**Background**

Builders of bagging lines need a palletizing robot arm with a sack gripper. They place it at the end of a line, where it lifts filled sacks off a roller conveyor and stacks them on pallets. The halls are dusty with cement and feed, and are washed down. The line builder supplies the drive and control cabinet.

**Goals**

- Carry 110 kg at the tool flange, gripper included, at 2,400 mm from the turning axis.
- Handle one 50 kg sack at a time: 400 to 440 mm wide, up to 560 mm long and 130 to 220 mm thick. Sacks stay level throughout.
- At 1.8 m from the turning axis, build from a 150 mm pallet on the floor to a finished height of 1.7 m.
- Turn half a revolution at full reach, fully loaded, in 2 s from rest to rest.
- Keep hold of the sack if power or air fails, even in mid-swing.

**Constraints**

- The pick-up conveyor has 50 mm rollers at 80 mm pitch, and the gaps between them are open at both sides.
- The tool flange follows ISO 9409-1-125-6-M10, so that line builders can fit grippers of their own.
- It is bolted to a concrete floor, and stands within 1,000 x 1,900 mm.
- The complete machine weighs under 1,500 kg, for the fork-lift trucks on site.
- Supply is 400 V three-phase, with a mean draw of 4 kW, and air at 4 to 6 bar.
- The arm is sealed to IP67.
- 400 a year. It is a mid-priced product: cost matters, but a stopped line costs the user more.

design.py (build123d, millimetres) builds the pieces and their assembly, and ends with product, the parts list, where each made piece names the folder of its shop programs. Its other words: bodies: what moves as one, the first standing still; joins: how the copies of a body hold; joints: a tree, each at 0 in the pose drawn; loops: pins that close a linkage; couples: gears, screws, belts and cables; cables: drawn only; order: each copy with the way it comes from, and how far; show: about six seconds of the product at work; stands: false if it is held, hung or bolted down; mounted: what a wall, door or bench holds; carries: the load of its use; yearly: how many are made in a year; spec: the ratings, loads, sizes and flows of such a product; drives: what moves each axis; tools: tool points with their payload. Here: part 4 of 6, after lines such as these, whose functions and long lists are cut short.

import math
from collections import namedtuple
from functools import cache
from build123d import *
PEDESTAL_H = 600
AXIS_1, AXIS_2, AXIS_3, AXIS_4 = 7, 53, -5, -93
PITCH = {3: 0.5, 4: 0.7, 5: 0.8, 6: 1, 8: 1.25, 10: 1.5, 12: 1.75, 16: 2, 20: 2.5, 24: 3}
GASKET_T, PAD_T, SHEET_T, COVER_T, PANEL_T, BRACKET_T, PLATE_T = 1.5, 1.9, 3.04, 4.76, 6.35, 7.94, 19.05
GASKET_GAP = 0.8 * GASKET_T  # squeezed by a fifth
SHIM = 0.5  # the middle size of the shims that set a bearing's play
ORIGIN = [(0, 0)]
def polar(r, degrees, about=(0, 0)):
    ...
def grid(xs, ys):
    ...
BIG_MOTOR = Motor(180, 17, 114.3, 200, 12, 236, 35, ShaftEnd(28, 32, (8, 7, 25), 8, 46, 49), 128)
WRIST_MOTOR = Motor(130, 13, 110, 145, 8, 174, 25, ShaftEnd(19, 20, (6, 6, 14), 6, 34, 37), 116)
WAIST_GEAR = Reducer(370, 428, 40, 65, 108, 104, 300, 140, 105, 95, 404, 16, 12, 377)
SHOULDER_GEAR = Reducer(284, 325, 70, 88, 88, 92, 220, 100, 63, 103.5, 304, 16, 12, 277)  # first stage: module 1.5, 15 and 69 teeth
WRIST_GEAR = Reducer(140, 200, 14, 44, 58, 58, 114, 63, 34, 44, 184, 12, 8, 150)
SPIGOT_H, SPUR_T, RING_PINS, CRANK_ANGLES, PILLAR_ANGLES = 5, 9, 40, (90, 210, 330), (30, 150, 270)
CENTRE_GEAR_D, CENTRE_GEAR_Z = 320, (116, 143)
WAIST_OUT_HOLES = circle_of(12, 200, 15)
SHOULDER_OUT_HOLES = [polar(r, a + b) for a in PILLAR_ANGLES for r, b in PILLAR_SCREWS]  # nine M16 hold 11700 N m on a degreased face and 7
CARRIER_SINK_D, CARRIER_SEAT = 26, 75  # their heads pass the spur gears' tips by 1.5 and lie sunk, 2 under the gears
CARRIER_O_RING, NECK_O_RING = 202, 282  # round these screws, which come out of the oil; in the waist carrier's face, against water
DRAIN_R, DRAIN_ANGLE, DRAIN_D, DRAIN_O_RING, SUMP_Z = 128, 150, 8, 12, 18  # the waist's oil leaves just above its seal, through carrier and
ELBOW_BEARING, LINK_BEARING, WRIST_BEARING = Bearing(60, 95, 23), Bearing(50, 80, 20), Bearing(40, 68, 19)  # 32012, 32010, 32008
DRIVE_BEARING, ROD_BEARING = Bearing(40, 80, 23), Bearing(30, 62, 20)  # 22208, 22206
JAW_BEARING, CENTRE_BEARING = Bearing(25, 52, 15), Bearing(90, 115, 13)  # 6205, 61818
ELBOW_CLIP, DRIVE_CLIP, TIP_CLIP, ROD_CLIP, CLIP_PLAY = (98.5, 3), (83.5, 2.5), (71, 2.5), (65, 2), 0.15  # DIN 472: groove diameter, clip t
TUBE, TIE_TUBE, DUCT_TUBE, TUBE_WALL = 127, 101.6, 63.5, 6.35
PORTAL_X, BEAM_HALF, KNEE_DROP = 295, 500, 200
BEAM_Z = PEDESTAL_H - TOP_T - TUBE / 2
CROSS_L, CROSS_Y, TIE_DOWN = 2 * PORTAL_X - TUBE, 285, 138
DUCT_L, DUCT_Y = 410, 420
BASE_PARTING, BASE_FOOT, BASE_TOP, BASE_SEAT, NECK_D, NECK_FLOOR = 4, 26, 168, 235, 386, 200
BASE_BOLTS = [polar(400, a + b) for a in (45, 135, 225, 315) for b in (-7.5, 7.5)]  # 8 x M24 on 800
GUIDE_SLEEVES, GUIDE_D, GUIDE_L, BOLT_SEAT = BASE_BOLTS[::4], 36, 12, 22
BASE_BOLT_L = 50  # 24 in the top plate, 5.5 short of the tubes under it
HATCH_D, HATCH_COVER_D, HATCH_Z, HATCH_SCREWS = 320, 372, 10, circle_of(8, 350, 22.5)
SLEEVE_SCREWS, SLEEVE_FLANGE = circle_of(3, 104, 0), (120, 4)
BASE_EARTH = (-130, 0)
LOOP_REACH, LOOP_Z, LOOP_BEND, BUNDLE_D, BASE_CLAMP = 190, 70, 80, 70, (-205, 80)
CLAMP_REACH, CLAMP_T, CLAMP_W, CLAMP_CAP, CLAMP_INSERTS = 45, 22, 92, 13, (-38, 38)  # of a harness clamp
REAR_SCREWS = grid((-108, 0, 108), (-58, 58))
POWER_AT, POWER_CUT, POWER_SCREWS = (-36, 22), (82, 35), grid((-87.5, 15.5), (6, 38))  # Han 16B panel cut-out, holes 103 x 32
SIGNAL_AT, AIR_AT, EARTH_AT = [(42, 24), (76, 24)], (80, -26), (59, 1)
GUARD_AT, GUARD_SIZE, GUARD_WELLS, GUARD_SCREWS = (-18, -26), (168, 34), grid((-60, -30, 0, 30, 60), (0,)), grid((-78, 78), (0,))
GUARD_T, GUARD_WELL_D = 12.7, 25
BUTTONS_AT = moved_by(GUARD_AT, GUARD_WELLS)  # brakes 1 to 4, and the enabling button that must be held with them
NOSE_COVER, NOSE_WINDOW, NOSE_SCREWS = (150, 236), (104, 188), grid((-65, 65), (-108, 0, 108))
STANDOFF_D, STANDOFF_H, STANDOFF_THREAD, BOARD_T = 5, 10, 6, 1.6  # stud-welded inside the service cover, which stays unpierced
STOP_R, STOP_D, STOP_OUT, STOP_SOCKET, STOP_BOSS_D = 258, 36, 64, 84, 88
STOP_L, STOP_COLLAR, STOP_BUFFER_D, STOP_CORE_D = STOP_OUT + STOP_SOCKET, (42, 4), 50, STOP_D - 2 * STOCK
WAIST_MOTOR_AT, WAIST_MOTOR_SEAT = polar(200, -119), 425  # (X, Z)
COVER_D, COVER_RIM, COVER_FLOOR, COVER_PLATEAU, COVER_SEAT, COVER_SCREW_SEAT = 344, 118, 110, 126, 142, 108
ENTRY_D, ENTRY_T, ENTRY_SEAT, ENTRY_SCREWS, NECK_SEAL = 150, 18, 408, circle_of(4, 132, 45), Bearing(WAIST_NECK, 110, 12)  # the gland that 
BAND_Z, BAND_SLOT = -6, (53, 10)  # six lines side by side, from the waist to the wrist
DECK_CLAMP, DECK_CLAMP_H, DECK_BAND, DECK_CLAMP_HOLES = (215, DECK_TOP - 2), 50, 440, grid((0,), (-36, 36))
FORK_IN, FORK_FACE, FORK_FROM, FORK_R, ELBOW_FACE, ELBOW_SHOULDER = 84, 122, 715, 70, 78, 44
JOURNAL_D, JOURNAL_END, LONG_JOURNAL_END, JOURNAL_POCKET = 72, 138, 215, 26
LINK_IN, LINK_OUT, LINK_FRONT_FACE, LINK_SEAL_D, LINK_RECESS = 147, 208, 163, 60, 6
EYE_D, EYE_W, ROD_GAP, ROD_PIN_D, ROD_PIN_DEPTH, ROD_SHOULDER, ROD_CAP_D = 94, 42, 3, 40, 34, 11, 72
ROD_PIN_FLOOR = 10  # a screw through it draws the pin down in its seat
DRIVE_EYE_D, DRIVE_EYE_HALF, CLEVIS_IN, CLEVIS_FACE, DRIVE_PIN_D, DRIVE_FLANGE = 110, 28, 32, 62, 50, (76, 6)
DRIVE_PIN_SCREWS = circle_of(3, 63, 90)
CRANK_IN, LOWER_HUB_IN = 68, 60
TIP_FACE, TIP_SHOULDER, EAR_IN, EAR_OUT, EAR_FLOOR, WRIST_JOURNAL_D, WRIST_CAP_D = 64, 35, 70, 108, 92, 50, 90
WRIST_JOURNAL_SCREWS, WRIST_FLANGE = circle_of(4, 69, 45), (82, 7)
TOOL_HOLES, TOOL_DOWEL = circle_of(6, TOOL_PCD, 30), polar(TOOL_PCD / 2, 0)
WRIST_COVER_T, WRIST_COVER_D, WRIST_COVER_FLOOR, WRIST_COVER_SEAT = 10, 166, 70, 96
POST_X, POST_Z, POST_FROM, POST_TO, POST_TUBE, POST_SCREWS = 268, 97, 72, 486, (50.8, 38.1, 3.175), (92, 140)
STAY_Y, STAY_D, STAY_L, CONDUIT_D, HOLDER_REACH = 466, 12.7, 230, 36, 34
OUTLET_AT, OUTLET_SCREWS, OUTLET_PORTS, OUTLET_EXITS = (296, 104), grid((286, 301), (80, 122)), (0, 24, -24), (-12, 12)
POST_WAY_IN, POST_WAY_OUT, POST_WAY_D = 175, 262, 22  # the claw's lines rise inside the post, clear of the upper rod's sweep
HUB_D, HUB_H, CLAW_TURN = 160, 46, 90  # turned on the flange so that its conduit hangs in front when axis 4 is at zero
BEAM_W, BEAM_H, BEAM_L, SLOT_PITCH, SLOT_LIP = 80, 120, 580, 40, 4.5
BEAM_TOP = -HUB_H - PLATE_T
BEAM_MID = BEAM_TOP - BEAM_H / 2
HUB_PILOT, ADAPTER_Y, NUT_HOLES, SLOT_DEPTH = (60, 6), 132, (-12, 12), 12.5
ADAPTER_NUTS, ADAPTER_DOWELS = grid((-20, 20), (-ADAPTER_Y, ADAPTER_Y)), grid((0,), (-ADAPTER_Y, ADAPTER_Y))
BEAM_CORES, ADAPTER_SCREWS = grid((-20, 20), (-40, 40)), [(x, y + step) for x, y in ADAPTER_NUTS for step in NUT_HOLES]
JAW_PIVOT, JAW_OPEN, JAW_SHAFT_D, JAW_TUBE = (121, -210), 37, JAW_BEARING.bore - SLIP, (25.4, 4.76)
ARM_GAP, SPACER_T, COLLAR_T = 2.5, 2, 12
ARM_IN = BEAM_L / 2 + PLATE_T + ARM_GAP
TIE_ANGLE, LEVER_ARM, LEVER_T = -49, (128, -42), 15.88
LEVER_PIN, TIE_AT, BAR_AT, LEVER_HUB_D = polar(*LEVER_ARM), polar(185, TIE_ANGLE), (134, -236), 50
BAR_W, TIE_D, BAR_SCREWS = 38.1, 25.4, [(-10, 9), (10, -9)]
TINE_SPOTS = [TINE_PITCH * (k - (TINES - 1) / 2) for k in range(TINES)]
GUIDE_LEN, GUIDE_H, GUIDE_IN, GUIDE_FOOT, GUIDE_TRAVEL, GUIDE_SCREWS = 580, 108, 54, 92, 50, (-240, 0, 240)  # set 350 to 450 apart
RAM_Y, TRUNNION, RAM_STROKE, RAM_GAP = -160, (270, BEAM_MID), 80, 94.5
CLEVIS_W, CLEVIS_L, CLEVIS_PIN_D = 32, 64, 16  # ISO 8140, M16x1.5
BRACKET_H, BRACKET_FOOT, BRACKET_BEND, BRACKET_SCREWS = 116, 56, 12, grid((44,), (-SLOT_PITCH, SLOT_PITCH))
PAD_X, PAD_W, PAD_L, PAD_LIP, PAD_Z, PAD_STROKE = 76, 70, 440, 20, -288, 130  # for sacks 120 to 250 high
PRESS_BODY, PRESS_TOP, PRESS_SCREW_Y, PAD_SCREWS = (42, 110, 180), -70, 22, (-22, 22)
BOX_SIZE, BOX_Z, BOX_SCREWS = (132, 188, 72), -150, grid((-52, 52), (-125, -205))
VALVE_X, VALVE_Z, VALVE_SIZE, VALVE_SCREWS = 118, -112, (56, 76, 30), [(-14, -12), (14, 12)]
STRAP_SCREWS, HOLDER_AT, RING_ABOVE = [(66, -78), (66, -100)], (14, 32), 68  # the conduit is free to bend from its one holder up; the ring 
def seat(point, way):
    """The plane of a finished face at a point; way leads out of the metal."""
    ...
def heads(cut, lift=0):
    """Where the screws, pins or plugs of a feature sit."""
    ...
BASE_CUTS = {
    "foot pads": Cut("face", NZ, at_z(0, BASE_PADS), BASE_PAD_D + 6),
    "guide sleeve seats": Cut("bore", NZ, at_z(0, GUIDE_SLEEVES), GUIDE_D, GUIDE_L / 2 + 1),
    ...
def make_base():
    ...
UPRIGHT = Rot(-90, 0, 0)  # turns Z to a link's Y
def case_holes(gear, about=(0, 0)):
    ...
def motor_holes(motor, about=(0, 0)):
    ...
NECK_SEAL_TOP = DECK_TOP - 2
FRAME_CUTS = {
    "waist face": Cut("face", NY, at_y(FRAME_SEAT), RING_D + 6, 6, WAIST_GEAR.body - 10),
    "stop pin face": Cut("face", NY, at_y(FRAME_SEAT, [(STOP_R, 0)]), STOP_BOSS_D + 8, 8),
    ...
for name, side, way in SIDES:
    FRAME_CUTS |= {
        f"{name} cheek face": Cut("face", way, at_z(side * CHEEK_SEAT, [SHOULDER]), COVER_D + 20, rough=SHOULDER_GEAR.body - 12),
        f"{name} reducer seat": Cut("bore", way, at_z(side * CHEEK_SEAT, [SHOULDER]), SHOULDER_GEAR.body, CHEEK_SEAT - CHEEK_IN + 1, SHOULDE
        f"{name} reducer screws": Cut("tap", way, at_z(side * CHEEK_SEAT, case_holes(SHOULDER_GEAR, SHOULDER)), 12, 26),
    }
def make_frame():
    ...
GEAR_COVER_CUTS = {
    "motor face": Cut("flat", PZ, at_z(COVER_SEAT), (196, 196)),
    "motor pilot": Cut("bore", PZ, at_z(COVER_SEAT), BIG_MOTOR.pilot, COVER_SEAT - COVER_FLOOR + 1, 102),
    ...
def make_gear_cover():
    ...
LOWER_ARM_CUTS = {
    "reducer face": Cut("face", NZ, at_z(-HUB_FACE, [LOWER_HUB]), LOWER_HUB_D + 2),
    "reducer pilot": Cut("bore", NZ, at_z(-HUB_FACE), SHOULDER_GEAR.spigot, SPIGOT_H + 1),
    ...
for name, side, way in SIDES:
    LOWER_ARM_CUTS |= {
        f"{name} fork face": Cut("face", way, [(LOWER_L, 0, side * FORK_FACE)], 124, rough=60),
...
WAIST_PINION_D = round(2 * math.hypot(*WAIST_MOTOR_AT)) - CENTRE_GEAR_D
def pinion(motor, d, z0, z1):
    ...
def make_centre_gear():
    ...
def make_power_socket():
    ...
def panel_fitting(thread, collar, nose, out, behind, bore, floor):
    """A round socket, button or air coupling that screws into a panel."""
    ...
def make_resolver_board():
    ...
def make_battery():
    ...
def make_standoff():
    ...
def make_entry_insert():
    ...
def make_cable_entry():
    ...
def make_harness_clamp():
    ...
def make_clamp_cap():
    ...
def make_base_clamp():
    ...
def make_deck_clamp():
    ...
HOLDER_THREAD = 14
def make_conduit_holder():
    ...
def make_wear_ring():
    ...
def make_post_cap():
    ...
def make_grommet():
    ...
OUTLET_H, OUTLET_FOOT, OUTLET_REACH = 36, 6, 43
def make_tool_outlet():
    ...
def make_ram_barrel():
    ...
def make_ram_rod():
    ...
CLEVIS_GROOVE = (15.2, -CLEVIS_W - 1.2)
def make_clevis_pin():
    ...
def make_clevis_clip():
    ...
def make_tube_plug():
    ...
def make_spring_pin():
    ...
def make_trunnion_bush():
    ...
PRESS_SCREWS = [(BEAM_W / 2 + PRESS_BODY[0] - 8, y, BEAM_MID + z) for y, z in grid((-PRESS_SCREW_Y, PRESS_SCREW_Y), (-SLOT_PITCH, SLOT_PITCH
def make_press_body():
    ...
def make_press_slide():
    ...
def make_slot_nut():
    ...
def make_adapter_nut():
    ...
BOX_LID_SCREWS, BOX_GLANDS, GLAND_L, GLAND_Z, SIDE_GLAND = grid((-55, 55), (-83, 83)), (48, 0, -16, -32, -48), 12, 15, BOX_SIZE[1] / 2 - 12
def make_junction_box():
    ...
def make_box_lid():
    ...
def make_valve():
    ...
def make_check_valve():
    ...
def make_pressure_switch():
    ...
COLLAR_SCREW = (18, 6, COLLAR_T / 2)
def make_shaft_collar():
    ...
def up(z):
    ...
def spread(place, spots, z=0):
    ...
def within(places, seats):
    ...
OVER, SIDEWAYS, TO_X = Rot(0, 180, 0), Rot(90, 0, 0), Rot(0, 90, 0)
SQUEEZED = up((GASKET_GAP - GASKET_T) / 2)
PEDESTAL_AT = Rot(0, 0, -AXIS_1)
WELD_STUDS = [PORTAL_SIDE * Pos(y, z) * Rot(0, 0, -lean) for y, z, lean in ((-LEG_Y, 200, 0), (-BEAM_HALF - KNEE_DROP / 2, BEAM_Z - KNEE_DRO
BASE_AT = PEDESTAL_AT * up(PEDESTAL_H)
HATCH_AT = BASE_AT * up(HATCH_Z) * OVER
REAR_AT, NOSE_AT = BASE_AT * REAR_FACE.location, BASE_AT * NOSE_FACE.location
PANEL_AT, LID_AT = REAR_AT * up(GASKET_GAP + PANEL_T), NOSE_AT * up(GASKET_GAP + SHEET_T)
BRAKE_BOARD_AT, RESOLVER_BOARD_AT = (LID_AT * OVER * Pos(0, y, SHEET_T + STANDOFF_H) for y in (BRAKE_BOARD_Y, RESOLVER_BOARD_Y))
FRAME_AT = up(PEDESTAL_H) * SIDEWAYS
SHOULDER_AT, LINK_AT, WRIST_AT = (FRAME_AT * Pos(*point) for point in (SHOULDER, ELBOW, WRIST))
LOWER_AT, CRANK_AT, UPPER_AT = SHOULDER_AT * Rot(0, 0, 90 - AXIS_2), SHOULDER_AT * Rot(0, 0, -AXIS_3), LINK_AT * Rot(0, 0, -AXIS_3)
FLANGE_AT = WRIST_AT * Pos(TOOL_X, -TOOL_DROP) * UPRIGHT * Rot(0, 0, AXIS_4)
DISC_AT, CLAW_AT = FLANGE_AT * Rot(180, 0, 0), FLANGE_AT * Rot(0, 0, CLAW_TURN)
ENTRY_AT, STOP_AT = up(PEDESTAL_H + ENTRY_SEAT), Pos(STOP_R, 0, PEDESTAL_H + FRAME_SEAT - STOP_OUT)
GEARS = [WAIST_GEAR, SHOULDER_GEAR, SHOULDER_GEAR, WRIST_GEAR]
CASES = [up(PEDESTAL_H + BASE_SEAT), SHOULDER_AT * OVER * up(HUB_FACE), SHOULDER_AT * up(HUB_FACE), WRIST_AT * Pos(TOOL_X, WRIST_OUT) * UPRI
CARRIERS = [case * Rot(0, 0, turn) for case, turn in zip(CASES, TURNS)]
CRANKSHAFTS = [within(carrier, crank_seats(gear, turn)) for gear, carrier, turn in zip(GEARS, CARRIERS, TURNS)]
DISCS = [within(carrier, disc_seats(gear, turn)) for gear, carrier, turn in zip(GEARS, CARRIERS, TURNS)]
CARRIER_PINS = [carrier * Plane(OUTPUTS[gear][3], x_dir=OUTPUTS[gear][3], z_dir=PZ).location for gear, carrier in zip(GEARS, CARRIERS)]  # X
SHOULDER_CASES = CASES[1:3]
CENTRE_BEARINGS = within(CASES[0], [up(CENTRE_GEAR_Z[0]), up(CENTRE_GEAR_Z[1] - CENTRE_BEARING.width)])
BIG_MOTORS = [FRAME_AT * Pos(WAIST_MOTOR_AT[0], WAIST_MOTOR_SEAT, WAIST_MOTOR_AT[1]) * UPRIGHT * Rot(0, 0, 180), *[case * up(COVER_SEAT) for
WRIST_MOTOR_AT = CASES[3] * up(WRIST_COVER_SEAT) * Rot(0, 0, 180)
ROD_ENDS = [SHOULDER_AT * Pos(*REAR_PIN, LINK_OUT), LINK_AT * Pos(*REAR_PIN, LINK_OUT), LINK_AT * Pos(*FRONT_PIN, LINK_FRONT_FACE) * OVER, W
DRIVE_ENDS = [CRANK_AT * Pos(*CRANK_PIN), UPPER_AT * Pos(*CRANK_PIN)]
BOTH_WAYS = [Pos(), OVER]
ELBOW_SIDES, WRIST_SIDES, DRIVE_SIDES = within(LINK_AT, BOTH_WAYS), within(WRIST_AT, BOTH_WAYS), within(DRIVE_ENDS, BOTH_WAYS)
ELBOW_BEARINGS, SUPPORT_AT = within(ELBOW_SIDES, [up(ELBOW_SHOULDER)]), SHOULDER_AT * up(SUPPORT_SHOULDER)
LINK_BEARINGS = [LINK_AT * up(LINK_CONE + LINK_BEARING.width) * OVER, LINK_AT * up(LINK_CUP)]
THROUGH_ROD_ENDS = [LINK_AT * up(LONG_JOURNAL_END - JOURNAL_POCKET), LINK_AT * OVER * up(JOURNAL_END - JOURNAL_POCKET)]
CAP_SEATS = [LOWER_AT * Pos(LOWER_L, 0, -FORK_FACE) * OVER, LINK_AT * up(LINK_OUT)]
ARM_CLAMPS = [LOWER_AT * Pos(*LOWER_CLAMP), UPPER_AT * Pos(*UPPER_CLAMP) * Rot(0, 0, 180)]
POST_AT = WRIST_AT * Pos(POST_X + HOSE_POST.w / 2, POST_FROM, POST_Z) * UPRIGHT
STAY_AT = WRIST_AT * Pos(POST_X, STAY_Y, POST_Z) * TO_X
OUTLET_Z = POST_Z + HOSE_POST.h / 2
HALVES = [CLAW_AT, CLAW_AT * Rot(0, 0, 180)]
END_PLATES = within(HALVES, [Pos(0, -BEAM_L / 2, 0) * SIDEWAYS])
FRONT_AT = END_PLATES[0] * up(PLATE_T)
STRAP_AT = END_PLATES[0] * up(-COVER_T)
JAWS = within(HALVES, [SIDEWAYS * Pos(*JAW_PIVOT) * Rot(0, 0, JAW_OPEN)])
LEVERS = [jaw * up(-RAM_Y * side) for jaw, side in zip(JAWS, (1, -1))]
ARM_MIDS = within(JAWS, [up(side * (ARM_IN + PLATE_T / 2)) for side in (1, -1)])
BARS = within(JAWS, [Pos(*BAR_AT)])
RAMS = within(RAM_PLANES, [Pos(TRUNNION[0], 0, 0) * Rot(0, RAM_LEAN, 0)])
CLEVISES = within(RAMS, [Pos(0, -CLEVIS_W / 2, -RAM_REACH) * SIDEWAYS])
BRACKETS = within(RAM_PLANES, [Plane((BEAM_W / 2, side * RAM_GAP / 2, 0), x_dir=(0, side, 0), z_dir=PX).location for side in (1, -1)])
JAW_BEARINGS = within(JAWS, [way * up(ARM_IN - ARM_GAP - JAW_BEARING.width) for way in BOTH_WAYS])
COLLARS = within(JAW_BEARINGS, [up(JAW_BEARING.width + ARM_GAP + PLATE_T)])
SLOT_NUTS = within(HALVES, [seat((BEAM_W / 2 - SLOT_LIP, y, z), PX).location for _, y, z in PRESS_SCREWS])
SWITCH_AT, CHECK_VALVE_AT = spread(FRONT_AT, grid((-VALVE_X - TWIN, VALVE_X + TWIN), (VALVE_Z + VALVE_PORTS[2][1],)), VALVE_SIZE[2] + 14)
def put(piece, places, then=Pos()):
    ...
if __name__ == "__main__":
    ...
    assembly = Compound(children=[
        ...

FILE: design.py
        *put(make_knee_tie(), spread(PEDESTAL_AT, grid((-CROSS_L / 2,), (-BEAM_HALF - TIE_DOWN, BEAM_HALF + TIE_DOWN)), BEAM_Z - TIE_DOWN), TO_X),  # Knee tie
        PEDESTAL_AT * Pos(PORTAL_X + TUBE / 2, DUCT_Y, BEAM_Z) * TO_X * make_cable_duct(),  # Cable duct-1
        *put(ring(0, 8, 12), WELD_STUDS),  # Weld stud
        # base
        BASE_AT * make_base(),  # Base-1
        *put(make_guide_sleeve(), spread(BASE_AT, GUIDE_SLEEVES, -GUIDE_L / 2)),  # Guide sleeve
        *put(ring(25, 44, 4), spread(BASE_AT, BASE_BOLTS, BOLT_SEAT)),  # Base washer
        *put(make_base_bolt(), spread(BASE_AT, BASE_BOLTS, BOLT_SEAT + 4)),  # Base bolt
        HATCH_AT * SQUEEZED * make_hatch_gasket(),  # Hatch gasket-1
        HATCH_AT * up(GASKET_GAP) * make_hatch_cover(),  # Hatch cover-1
        *put(button_screw(6, 12), spread(HATCH_AT, HATCH_SCREWS, GASKET_GAP + SHEET_T)),  # Hatch screw
        BASE_AT * up(SLEEVE_Z) * make_cable_sleeve(),  # Cable sleeve-1
        *put(button_screw(5, 12), spread(BASE_AT, SLEEVE_SCREWS, SLEEVE_Z + SLEEVE_FLANGE[1])),  # Sleeve screw
        BASE_AT * Pos(*BASE_CLAMP, LOOP_Z) * Plane.YZ.offset(-CLAMP_T / 2).location * make_base_clamp(),  # Base clamp-1
        *put(cap_screw(6, 35), within(BASE_AT, heads(BASE_CUTS["clamp screws"], CLAMP_T))),  # Base clamp screw
        *put(headless(16, 10, 8), within(BASE_AT, heads(BASE_CUTS["drain plug"], -1))),  # Drain plug
        BASE_AT * Pos(*BASE_EARTH, NECK_FLOOR) * OVER * cap_screw(6, 10),  # Base earth screw-1
        REAR_AT * SQUEEZED * make_connector_gasket(),  # Connector gasket-1
        REAR_AT * up(GASKET_GAP) * make_connector_plate(),  # Connector plate-1
        *put(cap_screw(6, 20), spread(PANEL_AT, REAR_SCREWS)),  # Connector plate screw
        PANEL_AT * Pos(*POWER_AT) * make_power_socket(),  # Power socket-1
        *put(cap_screw(4, 10), spread(PANEL_AT, POWER_SCREWS, 4)),  # Socket screw
        *put(panel_fitting(25, 28, 23, 26, 22, 18, 8), spread(PANEL_AT, SIGNAL_AT)),  # Signal socket
        PANEL_AT * Pos(*AIR_AT) * panel_fitting(16, 20, 15, 24, 22, 8, -22),  # Air inlet-1
        *put(panel_fitting(16, 20, 12, 8, 28, 0, 0), spread(PANEL_AT, BUTTONS_AT)),  # Brake button
        PANEL_AT * Pos(*GUARD_AT) * make_button_guard(),  # Button guard-1
        *put(cap_screw(4, 18), spread(PANEL_AT * Pos(*GUARD_AT), GUARD_SCREWS, GUARD_T)),  # Guard screw
        PANEL_AT * Pos(*EARTH_AT) * cap_screw(6, 16),  # Earth screw-1
        PANEL_AT * Pos(*EARTH_AT, -PANEL_T) * OVER * hex_nut(6, 10, 5.2, 1.8),  # Earth nut-1
        NOSE_AT * SQUEEZED * make_service_gasket(),  # Service gasket-1
        NOSE_AT * up(GASKET_GAP) * make_service_cover(),  # Service cover-1
        *put(button_screw(6, 12), spread(LID_AT, NOSE_SCREWS)),  # Service cover screw
        *put(make_standoff(), spread(LID_AT * OVER, STANDOFFS, SHEET_T)),  # Standoff
        BRAKE_BOARD_AT * make_brake_board(),  # Brake board-1
        RESOLVER_BOARD_AT * make_resolver_board(),  # Resolver board-1
        RESOLVER_BOARD_AT * make_battery(),  # Battery-1
        *put(button_screw(3, 6), spread(LID_AT * OVER, STANDOFFS, SHEET_T + STANDOFF_H + BOARD_T)),  # Board screw
        # axis 1
        CASES[0] * gear_case(WAIST_GEAR),  # Waist case-1
        CARRIERS[0] * gear_carrier(WAIST_GEAR),  # Waist carrier-1
        *put(gear_crankshaft(WAIST_GEAR), CRANKSHAFTS[0]),  # Waist crankshaft
        *put(cycloid_disc(WAIST_GEAR), DISCS[0]),  # Waist cycloid disc
        *put(outer_ring(main_bearing(WAIST_GEAR)), within(CASES[0], main_bearing_seats(WAIST_GEAR))),  # Waist main bearing outer
        *put(inner_ring(main_bearing(WAIST_GEAR)), within(CASES[0], main_bearing_seats(WAIST_GEAR))),  # Waist main bearing inner
        CASES[0] * up(5) * gear_seal(WAIST_GEAR),  # Waist oil seal-1
        CASES[0] * up(WAIST_GEAR.flange_to - O_GROOVE / 2) * o_ring(WAIST_GEAR.o_ring),  # Waist O-ring-1
        CARRIERS[0] * up(O_GROOVE / 2) * o_ring(NECK_O_RING),  # Neck O-ring-1
        CARRIERS[0] * Pos(*polar(DRAIN_R, DRAIN_ANGLE), O_GROOVE / 2) * o_ring(DRAIN_O_RING),  # Drain O-ring-1
        CASES[0] * make_centre_gear(),  # Centre gear-1
        *put(outer_ring(CENTRE_BEARING), CENTRE_BEARINGS),  # Centre bearing outer
        *put(inner_ring(CENTRE_BEARING), CENTRE_BEARINGS),  # Centre bearing inner
        BIG_MOTORS[0] * pinion(BIG_MOTOR, WAIST_PINION_D, BASE_SEAT + CENTRE_GEAR_Z[0] + 5 - WAIST_MOTOR_SEAT, BASE_SEAT + CENTRE_GEAR_Z[1] + 2 - WAIST_MOTOR_SEAT),  # Waist pinion-1
        *put(cap_screw(12, 45), spread(CASES[0], case_holes(WAIST_GEAR), WAIST_GEAR.flange_from), OVER),  # Waist case screw
        *put(cap_screw(16, 60), spread(BASE_AT, WAIST_OUT_HOLES, NECK_FLOOR), OVER),  # Waist carrier screw
        *put(diamond_pin(16, 32, 16), CARRIER_PINS[:3], up(-16)),  # Carrier dowel
        FRAME_AT * make_frame(),  # Frame-1
        up(PEDESTAL_H + NECK_SEAL_TOP) * OVER * lip_seal(*NECK_SEAL),  # Neck seal-1
        ENTRY_AT * make_entry_insert(),  # Entry insert-1
        *put(make_cable_entry(), [ENTRY_AT, ENTRY_AT * Rot(0, 0, 180)]),  # Cable entry
        *put(cap_screw(5, 25), spread(ENTRY_AT, ENTRY_SCREWS, ENTRY_T)),  # Entry screw
        *put(make_tube_plug(), within(FRAME_AT, heads(FRAME_CUTS["waist datum"]))),  # Datum plug
        STOP_AT * make_stop_pin(),  # Stop pin-1
        STOP_AT * up(STOP_COLLAR[1]) * ring(STOP_D, STOP_BUFFER_D, STOP_OUT - STOP_COLLAR[1]),  # Stop buffer-1
        *put(cap_screw(10, 35), within(FRAME_AT, heads(FRAME_CUTS["stop pin screw"]))),  # Stop pin screw
        *put(make_oil_plug(), within(FRAME_AT, heads(FRAME_CUTS["oil plugs"])) + within(SHOULDER_CASES, heads(GEAR_COVER_CUTS["oil plugs"]))),  # Oil plug
        *put(make_damper(), within(FRAME_AT, heads(FRAME_CUTS["damper screws"])) + within(LOWER_AT, heads(LOWER_ARM_CUTS["damper screw"]) + heads(LOWER_ARM_CUTS["fork damper screws"]))),  # Damper
        FRAME_AT * Pos(*DECK_CLAMP, BAND_Z) * UPRIGHT * make_deck_clamp(),  # Deck clamp-1
        *put(cap_screw(6, 60), within(FRAME_AT, heads(FRAME_CUTS["clamp screws"], DECK_CLAMP_H))),  # Deck clamp screw
        # axes 2 and 3
        *put(gear_case(SHOULDER_GEAR), SHOULDER_CASES),  # Shoulder case
        *put(gear_carrier(SHOULDER_GEAR), CARRIERS[1:3]),  # Shoulder carrier
        *put(gear_crankshaft(SHOULDER_GEAR), CRANKSHAFTS[1] + CRANKSHAFTS[2]),  # Shoulder crankshaft
        *put(cycloid_disc(SHOULDER_GEAR), DISCS[1] + DISCS[2]),  # Shoulder cycloid disc
        *put(outer_ring(main_bearing(SHOULDER_GEAR)), within(SHOULDER_CASES, main_bearing_seats(SHOULDER_GEAR))),  # Shoulder main bearing outer
        *put(inner_ring(main_bearing(SHOULDER_GEAR)), within(SHOULDER_CASES, main_bearing_seats(SHOULDER_GEAR))),  # Shoulder main bearing inner
        *put(gear_seal(SHOULDER_GEAR), SHOULDER_CASES, up(5)),  # Shoulder oil seal
        *put(o_ring(SHOULDER_GEAR.o_ring), SHOULDER_CASES, up(SHOULDER_GEAR.flange_to - O_GROOVE / 2)),  # Shoulder O-ring
        *put(o_ring(CARRIER_O_RING), CARRIERS[1:3], up(O_GROOVE / 2)),  # Carrier O-ring
        *put(pinion(BIG_MOTOR, sun_d(SHOULDER_GEAR), SHOULDER_GEAR.length + 1 - COVER_SEAT, SHOULDER_GEAR.length + 2 + SPUR_T - COVER_SEAT), BIG_MOTORS[1:]),  # Shoulder pinion
        *put(cap_screw(16, 100), within(CARRIERS[1:3], spread(Pos(), SHOULDER_OUT_HOLES, CARRIER_SEAT))),  # Shoulder carrier screw
        *put(make_gear_cover(), SHOULDER_CASES),  # Gear cover
        *put(cap_screw(12, 60), within(SHOULDER_CASES, heads(GEAR_COVER_CUTS["screw holes"]))),  # Gear cover screw
        # the three large motors
        *put(motor_housing(BIG_MOTOR), BIG_MOTORS),  # Motor housing
        *put(motor_stator(BIG_MOTOR), BIG_MOTORS),  # Motor stator
        *put(motor_rotor(BIG_MOTOR), BIG_MOTORS),  # Motor rotor
        *put(motor_key(BIG_MOTOR), BIG_MOTORS),  # Motor key
        *put(cap_screw(8, 35), BIG_MOTORS, OVER * up(BIG_MOTOR.end.screw_seat)),  # Pinion screw
        *put(motor_brake(BIG_MOTOR), BIG_MOTORS),  # Motor brake
        *put(motor_resolver(BIG_MOTOR), BIG_MOTORS),  # Motor resolver
        *put(motor_bearing(BIG_MOTOR), within(BIG_MOTORS, motor_bearing_seats(BIG_MOTOR))),  # Motor bearing
        *put(o_ring(BIG_MOTOR.o_ring), BIG_MOTORS, up(O_GROOVE / 2)),  # Motor O-ring
        *put(cap_screw(12, 35), within(BIG_MOTORS, spread(Pos(), motor_holes(BIG_MOTOR), BIG_MOTOR.flange_t))),  # Motor screw
        *put(make_motor_gasket(), BIG_MOTORS, up(BIG_MOTOR.length) * SQUEEZED),  # Motor gasket
        *put(make_motor_lid(), BIG_MOTORS, up(BIG_MOTOR.length + GASKET_GAP)),  # Motor lid
        *put(button_screw(5, 16), within(BIG_MOTORS, spread(Pos(), motor_lid_screws(BIG_MOTOR), BIG_MOTOR.length + GASKET_GAP + COVER_T))),  # Motor lid screw
        # arms and elbow
        LOWER_AT * make_lower_arm(),  # Lower arm-1
        *put(make_harness_clamp(), ARM_CLAMPS, SIDEWAYS),  # Harness clamp
        *put(make_clamp_cap(), ARM_CLAMPS, SIDEWAYS),  # Clamp cap
        *put(cap_screw(6, 80), within(LOWER_AT, heads(LOWER_ARM_CUTS["harness screws"]))),  # Lower clamp screw
        *put(cap_screw(6, 70), within(UPPER_AT, heads(UPPER_ARM_CUTS["harness screws"]))),  # Upper clamp screw
        CRANK_AT * make_crank(),  # Crank-1
        CRANK_AT * OVER * make_stub(),  # Stub-1
        SUPPORT_AT * make_support_outer(),  # Support bearing outer-1
        SUPPORT_AT * make_support_inner(),  # Support bearing inner-1
        UPPER_AT * make_upper_arm(),  # Upper arm-1
        *put(cap_screw(8, 10), within(LOWER_AT, heads(LOWER_ARM_CUTS["blanking screw"])) + within(UPPER_AT, heads(UPPER_ARM_CUTS["blanking screw"]))),  # Blanking screw
        *put(circlip(ELBOW_BEARING.outside, *ELBOW_CLIP), ELBOW_BEARINGS, OVER),  # Arm circlip
        *put(taper_cup(ELBOW_BEARING), ELBOW_BEARINGS),  # Arm bearing cup
        *put(taper_cone(ELBOW_BEARING), ELBOW_BEARINGS),  # Arm bearing cone
        *put(lip_seal(JOURNAL_D, ELBOW_BEARING.outside, 10), [*within(ELBOW_SIDES, [up(ELBOW_FACE)]), SHOULDER_AT * up(LOWER_HUB_IN)], OVER),  # Arm seal
        ELBOW_SIDES[0] * make_long_journal(),  # Long journal-1
        ELBOW_SIDES[1] * make_short_journal(),  # Short journal-1
        *put(ring_nut(70, 92, 12), ELBOW_SIDES, up(FORK_FACE)),  # Journal nut
        LINK_AT * up(LONG_JOURNAL_END) * ring(0, 16, -353),  # Through rod-1
        *put(ring(17, 30, 3), THROUGH_ROD_ENDS),  # Through rod washer
        *put(hex_nut(16, 24, 14.8), THROUGH_ROD_ENDS, up(3)),  # Through rod nut
        *put(make_elbow_gasket(), CAP_SEATS, SQUEEZED),  # Elbow gasket
        *put(make_elbow_cap(), CAP_SEATS, up(GASKET_GAP)),  # Elbow cap
        *put(cap_screw(4, 35), within(CAP_SEATS, heads(ELBOW_CAP_CUTS["screws"], GASKET_GAP))),  # Elbow cap screw
        # parallel rod
        DRIVE_ENDS[0] * Rot(0, 0, 90 - AXIS_2 + AXIS_3) * make_parallel_rod(),  # Parallel rod-1
        *put(outer_ring(DRIVE_BEARING), DRIVE_ENDS, up(-DRIVE_BEARING.width / 2)),  # Drive bearing outer
        *put(inner_ring(DRIVE_BEARING), DRIVE_ENDS, up(-DRIVE_BEARING.width / 2)),  # Drive bearing inner
        *put(circlip(DRIVE_BEARING.outside, *DRIVE_CLIP), DRIVE_SIDES, up(DRIVE_BEARING.width / 2)),  # Drive circlip
        *put(make_guide_ring(), DRIVE_SIDES, up(DRIVE_BEARING.width / 2 + DRIVE_CLIP[1])),  # Guide ring
        *put(lip_seal(DRIVE_PIN_D, DRIVE_BEARING.outside, 8), DRIVE_SIDES, up(DRIVE_EYE_HALF - 1) * OVER),  # Drive seal
        *put(make_drive_pin(), DRIVE_ENDS, OVER),  # Drive pin
        *put(make_drive_sleeve(), DRIVE_ENDS, OVER),  # Drive sleeve
        *put(ring_nut(40, 58, 9), DRIVE_ENDS, OVER * up(CLEVIS_FACE + 1)),  # Drive pin nut
        *put(button_screw(6, 16), within(DRIVE_ENDS, spread(Pos(), DRIVE_PIN_SCREWS, -DRIVE_PIN.start))),  # Drive pin screw
        # levelling linkage
        LINK_AT * make_elbow_link(),  # Elbow link-1
        LINK_BEARINGS[1] * OVER * circlip(LINK_BEARING.outside, *DRIVE_CLIP),  # Link circlip-1
        *put(taper_cup(LINK_BEARING), LINK_BEARINGS),  # Link bearing cup
        *put(taper_cone(LINK_BEARING), LINK_BEARINGS),  # Link bearing cone
        LINK_AT * up(LINK_IN + 0.5) * lip_seal(LINK_SEAL_D, LINK_BEARING.outside, 8),  # Link seal-1
        LINK_AT * up(LINK_OUT - LINK_RECESS) * ring_nut(50, 70, 11),  # Link nut-1
        ROD_ENDS[0] * up(ROD_GAP + EYE_W / 2) * Rot(0, 0, 90 - AXIS_2) * make_lower_rod(),  # Lower rod-1
        ROD_ENDS[2] * up(ROD_GAP + EYE_W / 2) * OVER * Rot(0, 0, -AXIS_3) * make_upper_rod(),  # Upper rod-1
        *put(make_rod_pin(), ROD_ENDS),  # Rod pin
        *put(button_screw(10, 30), ROD_ENDS, up(-ROD_PIN_DEPTH - ROD_PIN_FLOOR) * OVER),  # Rod pin screw
        *put(make_thrust_washer(), ROD_ENDS),  # Thrust washer
        *put(lip_seal(ROD_PIN_D, ROD_SEAL_D, 6), ROD_ENDS, up(ROD_SHOULDER - ROD_SEAL_SEAT)),  # Rod seal
        *put(outer_ring(ROD_BEARING), ROD_ENDS, up(ROD_SHOULDER)),  # Rod bearing outer
        *put(inner_ring(ROD_BEARING), ROD_ENDS, up(ROD_SHOULDER)),  # Rod bearing inner
        *put(circlip(ROD_BEARING.outside, *ROD_CLIP), ROD_ENDS, up(ROD_SHOULDER + ROD_BEARING.width)),  # Rod circlip
        *put(ring_nut(30, 45, 7), ROD_ENDS, up(ROD_SHOULDER + ROD_BEARING.width)),  # Rod nut
        *put(sealing_cap(ROD_CAP_D, 9), ROD_ENDS, up(ROD_GAP + EYE_W - 6)),  # Rod cap
        # wrist and axis 4
        WRIST_AT * make_wrist_housing(),  # Wrist housing-1
        *put(circlip(WRIST_BEARING.outside, *TIP_CLIP), WRIST_SIDES, up(TIP_SHOULDER) * OVER),  # Tip circlip
        *put(taper_cup(WRIST_BEARING), WRIST_SIDES, up(TIP_SHOULDER)),  # Tip bearing cup
        *put(taper_cone(WRIST_BEARING), WRIST_SIDES, up(TIP_SHOULDER)),  # Tip bearing cone
        *put(lip_seal(WRIST_JOURNAL_D, WRIST_BEARING.outside, 8), WRIST_SIDES, up(TIP_FACE - 0.5) * OVER),  # Tip seal
        *put(ring(WRIST_JOURNAL_D + 0.1, 62, SHIM), WRIST_SIDES, up(EAR_FLOOR)),  # Tip shim
        *put(make_wrist_journal(), WRIST_SIDES, OVER),  # Wrist journal

        *put(cap_screw(6, 20), within(WRIST_SIDES, spread(Pos(), WRIST_JOURNAL_SCREWS, -WRIST_JOURNAL.start))),  # Wrist journal screw
        *put(sealing_cap(WRIST_CAP_D, 10), WRIST_SIDES, up(EAR_OUT - 10)),  # Wrist cap
        CASES[3] * gear_case(WRIST_GEAR),  # Wrist case-1
        CARRIERS[3] * gear_carrier(WRIST_GEAR),  # Wrist carrier-1
        *put(gear_crankshaft(WRIST_GEAR), CRANKSHAFTS[3]),  # Wrist crankshaft
        *put(cycloid_disc(WRIST_GEAR), DISCS[3]),  # Wrist cycloid disc
        *put(outer_ring(main_bearing(WRIST_GEAR)), within(CASES[3], main_bearing_seats(WRIST_GEAR))),  # Wrist main bearing outer
        *put(inner_ring(main_bearing(WRIST_GEAR)), within(CASES[3], main_bearing_seats(WRIST_GEAR))),  # Wrist main bearing inner
        CASES[3] * up(5) * gear_seal(WRIST_GEAR),  # Wrist oil seal-1
        CASES[3] * up(WRIST_GEAR.flange_to - O_GROOVE / 2) * o_ring(WRIST_GEAR.o_ring),  # Wrist O-ring-1
        WRIST_MOTOR_AT * pinion(WRIST_MOTOR, sun_d(WRIST_GEAR), WRIST_GEAR.length + 1 - WRIST_COVER_SEAT, WRIST_GEAR.length + 2 + SPUR_T - WRIST_COVER_SEAT),  # Wrist pinion-1
        CASES[3] * OVER * make_wrist_cover(),  # Wrist cover-1
        *put(headless(10, 8, 5), within(CASES[3] * OVER, heads(WRIST_COVER_CUTS["grease plug"], -0.5)) + within(CASES[3], heads(GREASE_OUTLET["plug"], -0.5))),  # Grease plug
        *put(cap_screw(8, 55), spread(CASES[3], case_holes(WRIST_GEAR), WRIST_GEAR.flange_from), OVER),  # Wrist case screw
        WRIST_MOTOR_AT * motor_housing(WRIST_MOTOR),  # Wrist motor housing-1
        WRIST_MOTOR_AT * motor_stator(WRIST_MOTOR),  # Wrist motor stator-1
        WRIST_MOTOR_AT * motor_rotor(WRIST_MOTOR),  # Wrist motor rotor-1
        WRIST_MOTOR_AT * motor_key(WRIST_MOTOR),  # Wrist motor key-1
        WRIST_MOTOR_AT * OVER * up(WRIST_MOTOR.end.screw_seat) * cap_screw(6, 30),  # Wrist pinion screw-1
        WRIST_MOTOR_AT * motor_brake(WRIST_MOTOR),  # Wrist motor brake-1
        WRIST_MOTOR_AT * motor_resolver(WRIST_MOTOR),  # Wrist motor resolver-1
        *put(motor_bearing(WRIST_MOTOR), within(WRIST_MOTOR_AT, motor_bearing_seats(WRIST_MOTOR))),  # Wrist motor bearing
        WRIST_MOTOR_AT * up(O_GROOVE / 2) * o_ring(WRIST_MOTOR.o_ring),  # Wrist motor O-ring-1
        *put(cap_screw(8, 25), spread(WRIST_MOTOR_AT, motor_holes(WRIST_MOTOR), WRIST_MOTOR.flange_t)),  # Wrist motor screw
        WRIST_MOTOR_AT * up(WRIST_MOTOR.length) * SQUEEZED * make_wrist_motor_gasket(),  # Wrist motor gasket-1
        WRIST_MOTOR_AT * up(WRIST_MOTOR.length + GASKET_GAP) * make_wrist_motor_lid(),  # Wrist motor lid-1
        *put(button_screw(5, 16), spread(WRIST_MOTOR_AT, motor_lid_screws(WRIST_MOTOR), WRIST_MOTOR.length + GASKET_GAP + COVER_T)),  # Wrist motor lid screw
        DISC_AT * make_tool_disc(),  # Tool disc-1
        *put(cap_screw(8, 25), within(DISC_AT, heads(TOOL_DISC_CUTS["carrier screws"]))),  # Tool disc screw
        CARRIER_PINS[3] * up(-16) * diamond_pin(8, 24, 16),  # Disc dowel-1
        # hose post
        POST_AT * make_hose_post(),  # Hose post-1
        POST_AT * up(HOSE_POST.length) * make_post_cap(),  # Post cap-1
        *put(cap_screw(8, 20), spread(WRIST_AT, grid((POST_X + HOSE_POST.wall,), POST_SCREWS), POST_Z), TO_X),  # Post screw
        STAY_AT * make_stay(),  # Stay-1
        *put(make_grommet(), spread(WRIST_AT, [(POST_X, POST_WAY_OUT), (POST_X + HOSE_POST.w - HOSE_POST.wall, POST_WAY_IN)], POST_Z), TO_X),  # Grommet
        *put(make_conduit_holder(), [STAY_AT * OVER, STAY_AT * up(STAY_L), END_PLATES[0] * Pos(*HOLDER_AT), *WELD_STUDS]),  # Conduit holder
        *put(make_wear_ring(), [STAY_AT * Pos(0, -44, STAY_L + HOLDER_REACH), END_PLATES[0] * Pos(*HOLDER_AT) * Pos(0, RING_ABOVE, HOLDER_REACH)], UPRIGHT),  # Wear ring
        WRIST_AT * Pos(*OUTLET_AT, OUTLET_Z) * make_tool_outlet(),  # Tool outlet-1
        *put(cap_screw(3, 10), spread(WRIST_AT, OUTLET_SCREWS, OUTLET_Z + OUTLET_FOOT)),  # Outlet screw
        # claw frame
        FLANGE_AT * make_claw_hub(),  # Claw hub-1
        FLANGE_AT * Pos(*TOOL_DOWEL, -60) * dowel(10, 70),  # Tool dowel-1
        CLAW_AT * up(BEAM_TOP) * make_adapter_plate(),  # Adapter plate-1
        CLAW_AT * Pos(*ADAPTER_DOWELS[0], BEAM_TOP - 8) * dowel(8, 24),  # Adapter dowel-1
        CLAW_AT * Pos(*ADAPTER_DOWELS[1], BEAM_TOP + 16) * Rot(0, 0, 90) * OVER * diamond_pin(8, 24, 16),  # Adapter diamond pin-1
        *put(ring(10.5, 20, 2), within(CLAW_AT * up(BEAM_TOP), heads(ADAPTER_PLATE_CUTS["flange screws"]))),  # Flange washer
        *put(cap_screw(10, 70), within(CLAW_AT * up(BEAM_TOP), heads(ADAPTER_PLATE_CUTS["flange screws"], 2))),  # Flange screw
        CLAW_AT * up(BEAM_MID) * SIDEWAYS * make_claw_beam(),  # Claw beam-1
        *put(make_slot_nut(), SLOT_NUTS),  # Slot nut
        *put(make_adapter_nut(), spread(CLAW_AT, ADAPTER_NUTS, BEAM_TOP - SLOT_LIP), Rot(0, 0, 90)),  # Adapter nut
        *put(headless(5, 8, 2.5), spread(CLAW_AT, ADAPTER_NUTS, BEAM_TOP - SLOT_DEPTH + 8)),  # Nut set screw
        *put(cap_screw(8, 30), spread(CLAW_AT, ADAPTER_SCREWS, -HUB_H)),  # Adapter screw
        *put(make_end_plate(), END_PLATES),  # End plate
        *put(cap_screw(8, 30), within(END_PLATES, heads(END_PLATE_CUTS["beam screws"]))),  # End plate screw
        FRONT_AT * Pos(0, BOX_Z) * make_junction_box(),  # Junction box-1
        FRONT_AT * Pos(0, BOX_Z) * make_box_lid(),  # Junction box lid-1
        *put(cap_screw(4, 18), spread(FRONT_AT * Pos(0, BOX_Z), BOX_LID_SCREWS, BOX_SIZE[2] - 5)),  # Box lid screw
        *put(cap_screw(5, 30), spread(END_PLATES[0], BOX_SCREWS), OVER),  # Box screw
        *put(make_valve(), spread(FRONT_AT, VALVES_AT)),  # Valve
        *put(cap_screw(5, 40), within(END_PLATES[0], heads(END_PLATE_CUTS["valve screws"], VALVE_SIZE[2]))),  # Valve screw
        CHECK_VALVE_AT * make_check_valve(),  # Check valve-1
        SWITCH_AT * make_pressure_switch(),  # Pressure switch-1
        STRAP_AT * make_hose_strap(),  # Hose strap-1
        *put(cap_screw(6, 20), spread(STRAP_AT, STRAP_SCREWS), OVER),  # Strap screw
        STRAP_AT * Pos(*HOLDER_AT) * OVER * button_screw(8, 16),  # Holder screw-1
        # jaws
        *put(outer_ring(JAW_BEARING), JAW_BEARINGS),  # Jaw bearing outer
        *put(inner_ring(JAW_BEARING), JAW_BEARINGS),  # Jaw bearing inner
        *put(ring(JAW_BEARING.bore + 0.2, 35, SPACER_T), JAW_BEARINGS, up(JAW_BEARING.width)),  # Shaft spacer
        *put(make_shaft_collar(), COLLARS),  # Shaft collar
        *put(cap_screw(5, 16), COLLARS, Pos(COLLAR_SCREW) * UPRIGHT),  # Collar screw
        *put(make_jaw_shaft(), JAWS),  # Jaw shaft
        *put(make_tube_plug(), within(JAWS, BOTH_WAYS), up(JAW_SHAFT_HALF)),  # Shaft plug
        *put(make_jaw_arm(), ARM_MIDS, up(-PLATE_T / 2)),  # Jaw arm
        *put(make_jaw_lever(), LEVERS, up(-LEVER_T / 2)),  # Jaw lever
        *put(make_spring_pin(), ARM_MIDS, seat((0, 0, 0), PIN_WAY).location),  # Cross pin
        *put(headless(6, 12, 3), LEVERS, seat((0, 0, 0), PIN_WAY).location * OVER * up(JAW_SHAFT_D / 2 + 12)),  # Lever set screw
        *put(ring(CLEVIS_PIN_D, CLEVIS_PIN_D + 2.04, 15), LEVERS, Pos(*LEVER_PIN, -7.5)),  # Lever bush
        *put(make_tie_rod(), JAWS, Pos(*TIE_AT)),  # Tie rod
        *put(make_tine_bar(), BARS),  # Tine bar
        *put(cap_screw(8, 35), [jaw * Pos(x, y) * way for jaw in JAWS for way in BOTH_WAYS for x, y, _ in JAW_ARM_CUTS["screws"].spots], up(ARM_IN + PLATE_T)),  # Jaw screw
        *put(make_tine(), within(BARS, [up(z) for z in TINE_SPOTS])),  # Tine
        *put(ring(6.4, 12, 1.6), within(BARS, heads(TINE_BAR_CUTS["tine screws"]))),  # Tine washer
        *put(cap_screw(6, 25), within(BARS, heads(TINE_BAR_CUTS["tine screws"], 1.6))),  # Tine screw
        *put(make_side_guide(), BARS, Pos(-GUIDE_IN, BAR_W / 2 + SHEET_T) * SIDEWAYS),  # Side guide
        *put(ring(6.4, 12, 1.6), within(BARS, heads(TINE_BAR_CUTS["guide screws"], SHEET_T))),  # Guide washer
        *put(button_screw(6, 16), within(BARS, heads(TINE_BAR_CUTS["guide screws"], SHEET_T + 1.6))),  # Guide screw
        *put(make_cylinder_bracket(), BRACKETS),  # Cylinder bracket
        *put(cap_screw(8, 110), within(BRACKETS[:2], spread(Pos(), BRACKET_SCREWS, BRACKET_T))),  # Bracket screw
        *put(hex_nut(8, 13, 6.8, 2.4), within(BRACKETS[2:], spread(Pos(), BRACKET_SCREWS, BRACKET_T))),  # Bracket nut
        *put(make_trunnion_bush(), BRACKETS, up(TRUNNION[0] - BEAM_W / 2) * TO_X),  # Trunnion bush
        *put(make_ram_barrel(), RAMS),  # Jaw cylinder
        *put(make_ram_rod(), RAMS),  # Jaw piston
        *put(make_clevis_pin(), CLEVISES),  # Clevis pin
        *put(make_clevis_clip(), CLEVISES, up(CLEVIS_GROOVE[1])),  # Clevis circlip
        # top pads
        *put(make_press_body(), HALVES),  # Pad cylinder
        *put(make_press_slide(), HALVES),  # Pad piston
        *put(cap_screw(8, 45), within(HALVES, [Pos(point) for point in PRESS_SCREWS]), TO_X),  # Pad cylinder screw
        *put(make_top_pad(), HALVES, Pos(PAD_X, 0, PAD_Z - PAD_T)),  # Top pad
        *put(button_screw(6, 12), within(HALVES, spread(Pos(PAD_X, 0), PAD_HOLES, PAD_Z - PAD_T)), OVER),  # Pad screw
    ])


# ================================================================ parts list
def n(piece, count=1, first=1):
    return [f"{piece}-{first + k}" for k in range(count)]


def nth(k, *pieces):
    """The k-th set of copies; a piece that a set has several of is (name, count)."""
    return [copy for piece in pieces for name, count in [piece if isinstance(piece, tuple) else (piece, 1)] for copy in n(name, count, (k - 1) * count + 1)]


def made(material, finish, *names):
    return {name: {"folder": name.lower().replace(" ", "_"), "material": material, "finish": finish} for name in names}


def standard(size, *names, finish="blackened steel"):
    return {name: {"bought": size, "finish": finish} for name in names}


def unit(sold_as, parts, material="steel", finish="steel"):
    """The parts of a bought unit, each with its grams, or with its grams and more words."""
    return {name: {"bought": sold_as, "material": material, "finish": finish, **(words if isinstance(words, dict) else {"grams": words})} for name, words in parts.items()}


def threads(d, spots, z0, z1, male=False, pitch=None):
    return [{"male": male, "d": d, "pitch": pitch or PITCH[d], "from": [x, y, z0], "to": [x, y, z1]} for x, y in spots]


def lock_nut(name, size, d, pitch, height, grams):
    return unit(f"lock nut {size} M{d}x{pitch}", {name: {"grams": grams, "threads": threads(d, ORIGIN, 0, height, pitch=pitch)}})


def seal(name, size, grams):
    return unit(f"shaft seal {size} NBR", {name: grams}, "rubber NBR", "black rubber")


def motor_parts(sold_as, prefix, motor, housing, stator, rotor, brake, resolver, bearing, key):
    end = motor.end
    return unit(sold_as, {
        f"{prefix} housing": {"grams": housing, "material": "aluminium", "finish": WHITE, "threads": threads(5, motor_lid_screws(motor), motor.length, motor.length - 14)},
        f"{prefix} stator": {"grams": stator, "finish": "copper"}, f"{prefix} rotor": {"grams": rotor, "threads": threads(end.thread, ORIGIN, -end.length, 3 * end.thread - end.length)},
        f"{prefix} brake": {"grams": brake, "finish": "blackened steel"}, f"{prefix} resolver": resolver, f"{prefix} bearing": bearing, f"{prefix} key": key})


def reducer_parts(sold_as, prefix, gear, case, carrier, crankshaft, wheel, bearing, oil_seal, input_gear):
    spots, d, depth, _, _ = OUTPUTS[gear]
    return unit(sold_as, {
        f"{prefix} case": {"grams": case, "finish": WHITE}, f"{prefix} carrier": {"grams": carrier, "threads": threads(d, spots, 0, depth) if d in PITCH else []},
        f"{prefix} crankshaft": crankshaft, f"{prefix} cycloid disc": wheel, f"{prefix} main bearing outer": bearing, f"{prefix} main bearing inner": 2 * bearing,
        f"{prefix} oil seal": {"grams": oil_seal, "material": "rubber NBR", "finish": "black rubber"}, f"{prefix} pinion": input_gear})


def cut_threads(shape):
    starts = [shape.start, *(z for _, z in shape.outside)]
    return [t for (d, end), start in zip(shape.outside, starts) if d in dict(shape.threads) for t in threads(d, ORIGIN, start, end, True, dict(shape.threads)[d])]


WHITE, BLACK = "#f1f1ef paint", "black paint"
FIRST_STAGES = [gear.spur / sun_d(gear) for gear in GEARS]
RATIOS = [1 + RING_PINS * stage for stage in FIRST_STAGES]  # 34 (x 4 at the centre gear), 185, 185, 74
WAIST_REDUCER = "hollow cycloidal reducer size 320, 136:1, 3100 N m"
PIECES = {
    **made("mild steel S235", BLACK, "Top plate", "Portal beam", "Portal knee", "Portal leg", "Foot", "Cross beam", "Knee tie", "Cable duct", "Hose post", "Hose strap"),
    **made("ductile iron", WHITE, "Base", "Frame", "Gear cover", "Lower arm", "Crank", "Upper arm", "Parallel rod", "Lower rod", "Upper rod"),
    **made("aluminium A356", WHITE, "Elbow link", "Wrist housing"),  # the foundry delivers them in temper T6; the pins' fit (75 MPa) is safe without it
    **made("alloy steel 42CrMo4", "blackened steel", "Long journal", "Short journal", "Rod pin", "Drive sleeve", "Wrist journal", "Stub", "Jaw shaft", "Stay"),  # as sold, about 30 HRC
    **made("alloy steel 42CrMo4", WHITE, "Drive pin"), **made("structural steel S355", WHITE, "Stop pin"),
    **made("steel C45", "blackened steel", "Tool disc", "Guide sleeve"),
    **made("mild steel S235", WHITE, "Hatch cover", "Service cover"),
    **made("aluminium 6061-T6", WHITE, "Wrist cover", "Motor lid", "Wrist motor lid", "Elbow cap"),
    **made("aluminium 6061-T6", "aluminium", "Connector plate", "Button guard", "Claw hub", "Adapter plate", "Jaw arm", "Tie rod"),
    **made("aluminium 6061-T6", "black anodised aluminium", "End plate", "Tine bar", "Jaw lever"),
    **made("aluminium 6063-T6", "black anodised aluminium", "Claw beam"),
    **made("stainless steel 304", "stainless steel", "Tine", "Top pad"),
    **made("aluminium 5052-H32", "dark grey paint", "Side guide"), **made("aluminium 5052-H32", BLACK, "Cylinder bracket"),
    **made("acetal (POM)", "#f1f1ef plastic", "Thrust washer", "Guide ring"),
    **made("PA6", "grey plastic", "Cable sleeve"),
    **made("rubber NBR", "black rubber", "Hatch gasket", "Connector gasket", "Service gasket", "Motor gasket", "Wrist motor gasket", "Elbow gasket"),
    **made("FR4", "green", "Brake board"),
    **motor_parts("AC servomotor 400 V 4.5 kW, 21.5 N m, 4000 rpm at most, with keyed shaft 28, resolver, oil seal and 24 V brake", "Motor", BIG_MOTOR, 6200, 10200, 5200, 2200, 200, 200, 10),
    **motor_parts("AC servomotor 400 V 1.5 kW, 4.8 N m, 5000 rpm at most, with keyed shaft 19, resolver, oil seal and 24 V brake", "Wrist motor", WRIST_MOTOR, 3400, 2200, 1900, 900, 100, 100, 4),
    **reducer_parts(WAIST_REDUCER, "Waist", WAIST_GEAR, 19000, 33000, 1400, 7500, 1000, 150, 1100),
    **unit(WAIST_REDUCER, {"Centre gear": 8200, "Centre bearing outer": 110, "Centre bearing inner": 170}),
    **reducer_parts("cycloidal reducer size 320, 185:1, 3100 N m", "Shoulder", SHOULDER_GEAR, 11500, 17500, 1350, 4200, 450, 90, 240),
    **reducer_parts("cycloidal reducer size 25, 74:1, 245 N m", "Wrist", WRIST_GEAR, 4700, 2600, 200, 620, 70, 15, 90),
    **unit("tapered roller bearing 32012", {"Arm bearing cup": 190, "Arm bearing cone": 400}),
    **unit("tapered roller bearing 32010", {"Link bearing cup": 120, "Link bearing cone": 250}),
    **unit("tapered roller bearing 32008", {"Tip bearing cup": 90, "Tip bearing cone": 180}),
    **unit("cylindrical roller bearing NU1012 C4", {"Support bearing outer": 350, "Support bearing inner": 130}),
    **unit("spherical roller bearing 22208", {"Drive bearing outer": 200, "Drive bearing inner": 330}),
    **unit("spherical roller bearing 22206", {"Rod bearing outer": 110, "Rod bearing inner": 180}),
    **unit("ball bearing 6205-2RS", {"Jaw bearing outer": 55, "Jaw bearing inner": 75}),
    **seal("Neck seal", "90x110x12", 45), **seal("Arm seal", "72x95x10", 40), **seal("Drive seal", "50x80x8", 25), **seal("Link seal", "60x80x8", 25),
    **seal("Rod seal", "40x52x6", 8), **seal("Tip seal", "50x68x8", 18),
    **unit("shim DIN 988 50x62x0.5", {"Tip shim": 4}),  # thickness chosen at assembly
    **lock_nut("Journal nut", "KM14", 70, 2, 12, 240), **lock_nut("Link nut", "KM10", 50, 1.5, 11, 150),
    **lock_nut("Drive pin nut", "KM8", 40, 1.5, 9, 85), **lock_nut("Rod nut", "KM6", 30, 1.5, 7, 43),
    **unit("circlip DIN 472 95x3", {"Arm circlip": {"grams": 38, "flexible": True}}, "spring steel"),
    **unit("circlip DIN 472 80x2.5", dict.fromkeys(("Drive circlip", "Link circlip"), {"grams": 22, "flexible": True}), "spring steel"),
    **unit("circlip DIN 472 68x2.5", {"Tip circlip": {"grams": 16, "flexible": True}}, "spring steel"),
    **unit("circlip DIN 472 62x2", {"Rod circlip": {"grams": 11, "flexible": True}}, "spring steel"),
    **unit("sealing cap VK 72x9", {"Rod cap": 35}, "rubber NBR", WHITE), **unit("sealing cap VK 90x10", {"Wrist cap": 55}, "rubber NBR", WHITE),
    **unit("screw plug DIN 908 M16x1.5 with sealing ring", {"Oil plug": {"grams": 26, "threads": threads(16, ORIGIN, 0, -12, True, 1.5)}}),
    **unit("taper plug DIN 906 M16x1.5", {"Drain plug": {"grams": 12, "threads": threads(16, ORIGIN, 0, -10, True, 1.5)}}),
    **unit("taper plug DIN 906 M10x1", {"Grease plug": {"grams": 4, "threads": threads(10, ORIGIN, 0, -8, True, 1)}}, finish="blackened steel"),
    **unit("polyurethane buffer 60x36 with M10 stud", {"Damper": {"grams": 160, "threads": threads(10, ORIGIN, 0, -10, True)}}, "TPU", "#e6e6e2 plastic"),
    **unit("polyurethane bush 36x50x60, 90 Shore A", {"Stop buffer": 70}, "TPU", "#e6e6e2 plastic"),
    **unit("modular panel socket Han 16B with flange seal, 18 poles, 500 V, motor contacts 40 A", {"Power socket": 260}, "aluminium", "grey paint"),
    **unit("panel socket M23, 19 poles, 60 V 8 A", {"Signal socket": {"grams": 70, "threads": threads(25, ORIGIN, 0, -8, True, 1.5)}}, "brass", "nickel"),
    **unit("air bulkhead coupling M16x1.5, 10 bar", {"Air inlet": {"grams": 45, "threads": threads(16, ORIGIN, 0, -8, True, 1.5)}}, "brass", "nickel"),
    **unit("push button IP67, 24 V 3 A", {"Brake button": {"grams": 18, "threads": threads(16, ORIGIN, 0, -8, True, 1.5)}}, finish="black plastic"),
    **unit("resolver measuring board 24 V 3 W with fused 7.2 V battery", {"Resolver board": 70, "Battery": {"grams": 45, "material": "plastic", "finish": "blue plastic"}}, "FR4", "green"),
    **unit("conduit holder 36 with M8 insert", {"Conduit holder": {"grams": 55, "threads": threads(8, ORIGIN, 0, HOLDER_THREAD)}}, "PA6", "black plastic"),
    **unit("harness clamp 53x10, saddle and cap with two M6 inserts", {
        "Harness clamp": 220, "Clamp cap": {"grams": 60, "threads": threads(6, grid((0,), CLAMP_INSERTS), CLAMP_REACH, CLAMP_REACH + CLAMP_CAP)}}, "aluminium", "aluminium"),
    **unit("split harness clamp 53x10 for two M6 screws", {"Deck clamp": 220}, "aluminium", "aluminium"),
    **unit("split harness clamp 70 with a lug for two M6 screws", {"Base clamp": 300}, "aluminium", "aluminium"),
    **unit("split wear ring for conduit 36", {"Wear ring": 30}, "PA6", "black plastic"), **unit("ribbed end plug for box tube 50.8x38.1", {"Post cap": 10}, "LDPE", "black plastic"),
    **unit("split cable entry gland IP68 for 15 lines", {"Cable entry": 100, "Entry insert": {"grams": 80, "material": "rubber NBR", "finish": "black rubber"}}, "PA6", "black plastic"),
    **unit("grommet 18x22x3", {"Grommet": 2}, "rubber NBR", "black rubber"), **unit("tube plug for bore 16", {"Shaft plug": 2, "Datum plug": {"grams": 2, "finish": "black rubber"}}, "rubber NBR", "grey rubber"),
    **unit("tapped weld stud ISO 13918 IT 5x10, M3", {"Standoff": {"grams": 1, "threads": threads(3, ORIGIN, STANDOFF_H, STANDOFF_H - STANDOFF_THREAD)}}, finish="copper"),
    **unit("tool outlet, signals 24 V 2 A and air", {"Tool outlet": 260}, "aluminium", BLACK),
    **unit("junction box IP66 with glands and terminal strip, 24 V 2 A", {"Junction box": {"grams": 850, "threads": [
        *threads(5, [(x, y - BOX_Z) for x, y in BOX_SCREWS], 0, 14), *threads(4, BOX_LID_SCREWS, BOX_SIZE[2] - 12, BOX_SIZE[2] - 26)]}, "Junction box lid": 300}, "aluminium", "#d5d5da paint"),
    **unit("double solenoid valve 5/2 with twin fittings and silencers, 24 V 2 W, 10 bar", {"Valve": 380}, "aluminium", "dark grey paint"),  # stays as set without power
    **unit("plug-in non-return valve 8, 10 bar", {"Check valve": 14}, "plastic", "blue plastic"),
    **unit("plug-in pressure switch 8, 24 V, set to 4 bar", {"Pressure switch": 25}, "plastic", "white plastic"),
    **unit("pneumatic cylinder ISO 15552 63x80 with end lock at rod out, trunnion flange, clevis and reed switches", {"Jaw cylinder": 2650, "Jaw piston": {"grams": 1000, "finish": "chrome"}}, finish="aluminium"),
    **unit("guided pneumatic cylinder 25x130 with reed switches", {"Pad cylinder": 1850, "Pad piston": {"grams": 1250, "finish": "chrome", "threads": threads(6, grid((PRESS_X,), PAD_SCREWS), PAD_Z, PAD_Z + 13)}}, finish="aluminium"),
    **unit("headed pin 16 for clevis ISO 8140", {"Clevis pin": 72}), **unit("circlip DIN 471 16x1", {"Clevis circlip": {"grams": 1, "flexible": True}}, "spring steel"),
    **unit("spring pin ISO 8752 8x55", {"Cross pin": 13}, "spring steel"),
    **unit("flanged bronze bush 20x24x10", {"Trunnion bush": 15}, "bronze", "bronze"), **unit("wrapped bronze bush ISO 3547 16x18x15", {"Lever bush": 7}, "bronze", "bronze"),
    **unit("support ring DIN 988 25x35x2", {"Shaft spacer": 8}),
    **unit("clamping shaft collar 25x50x12", {"Shaft collar": {"grams": 120, "threads": [
        {"male": False, "d": 5, "pitch": PITCH[5], "from": [COLLAR_SCREW[0], -1, COLLAR_T / 2], "to": [COLLAR_SCREW[0], -15, COLLAR_T / 2]}]}}),
    **unit("weld stud ISO 13918 M8x12", {"Weld stud": {"grams": 5, "threads": threads(8, ORIGIN, 0, 12, True)}}),
    **unit("slot nut 8 M8", {"Slot nut": {"grams": 12, "threads": threads(8, ORIGIN, 0, -7)}}),
    **unit("double slot nut 8, two M8 and an M5 for a set screw", {"Adapter nut": {"grams": 26, "threads": threads(8, grid(NUT_HOLES, (0,)), 0, -7) + threads(5, ORIGIN, 0, -7)}}),
    # Screws at the reducers and the tool flange are class 12.9. All screws and lock nuts get thread locker, which also seals the through holes of the connector plate.
    **standard(f"ISO4017 M24x{BASE_BOLT_L}", "Base bolt"), **standard("ISO7089 M24", "Base washer"), **standard("ISO7089 M16", "Through rod washer"),
    **standard("ISO7089 M6", "Tine washer", "Guide washer", finish="stainless steel"), **standard("ISO4762 M6x25", "Tine screw", finish="stainless steel"),
    **standard("ISO4762 M16x100", "Shoulder carrier screw"), **standard("ISO4762 M16x60", "Waist carrier screw"),
    **standard("ISO4762 M12x60", "Gear cover screw", finish="zinc steel"), **standard("ISO4762 M12x45", "Waist case screw", finish="zinc steel"),
    **standard("ISO4762 M12x35", "Motor screw", finish="zinc steel"), **standard("ISO4762 M10x35", "Stop pin screw"),
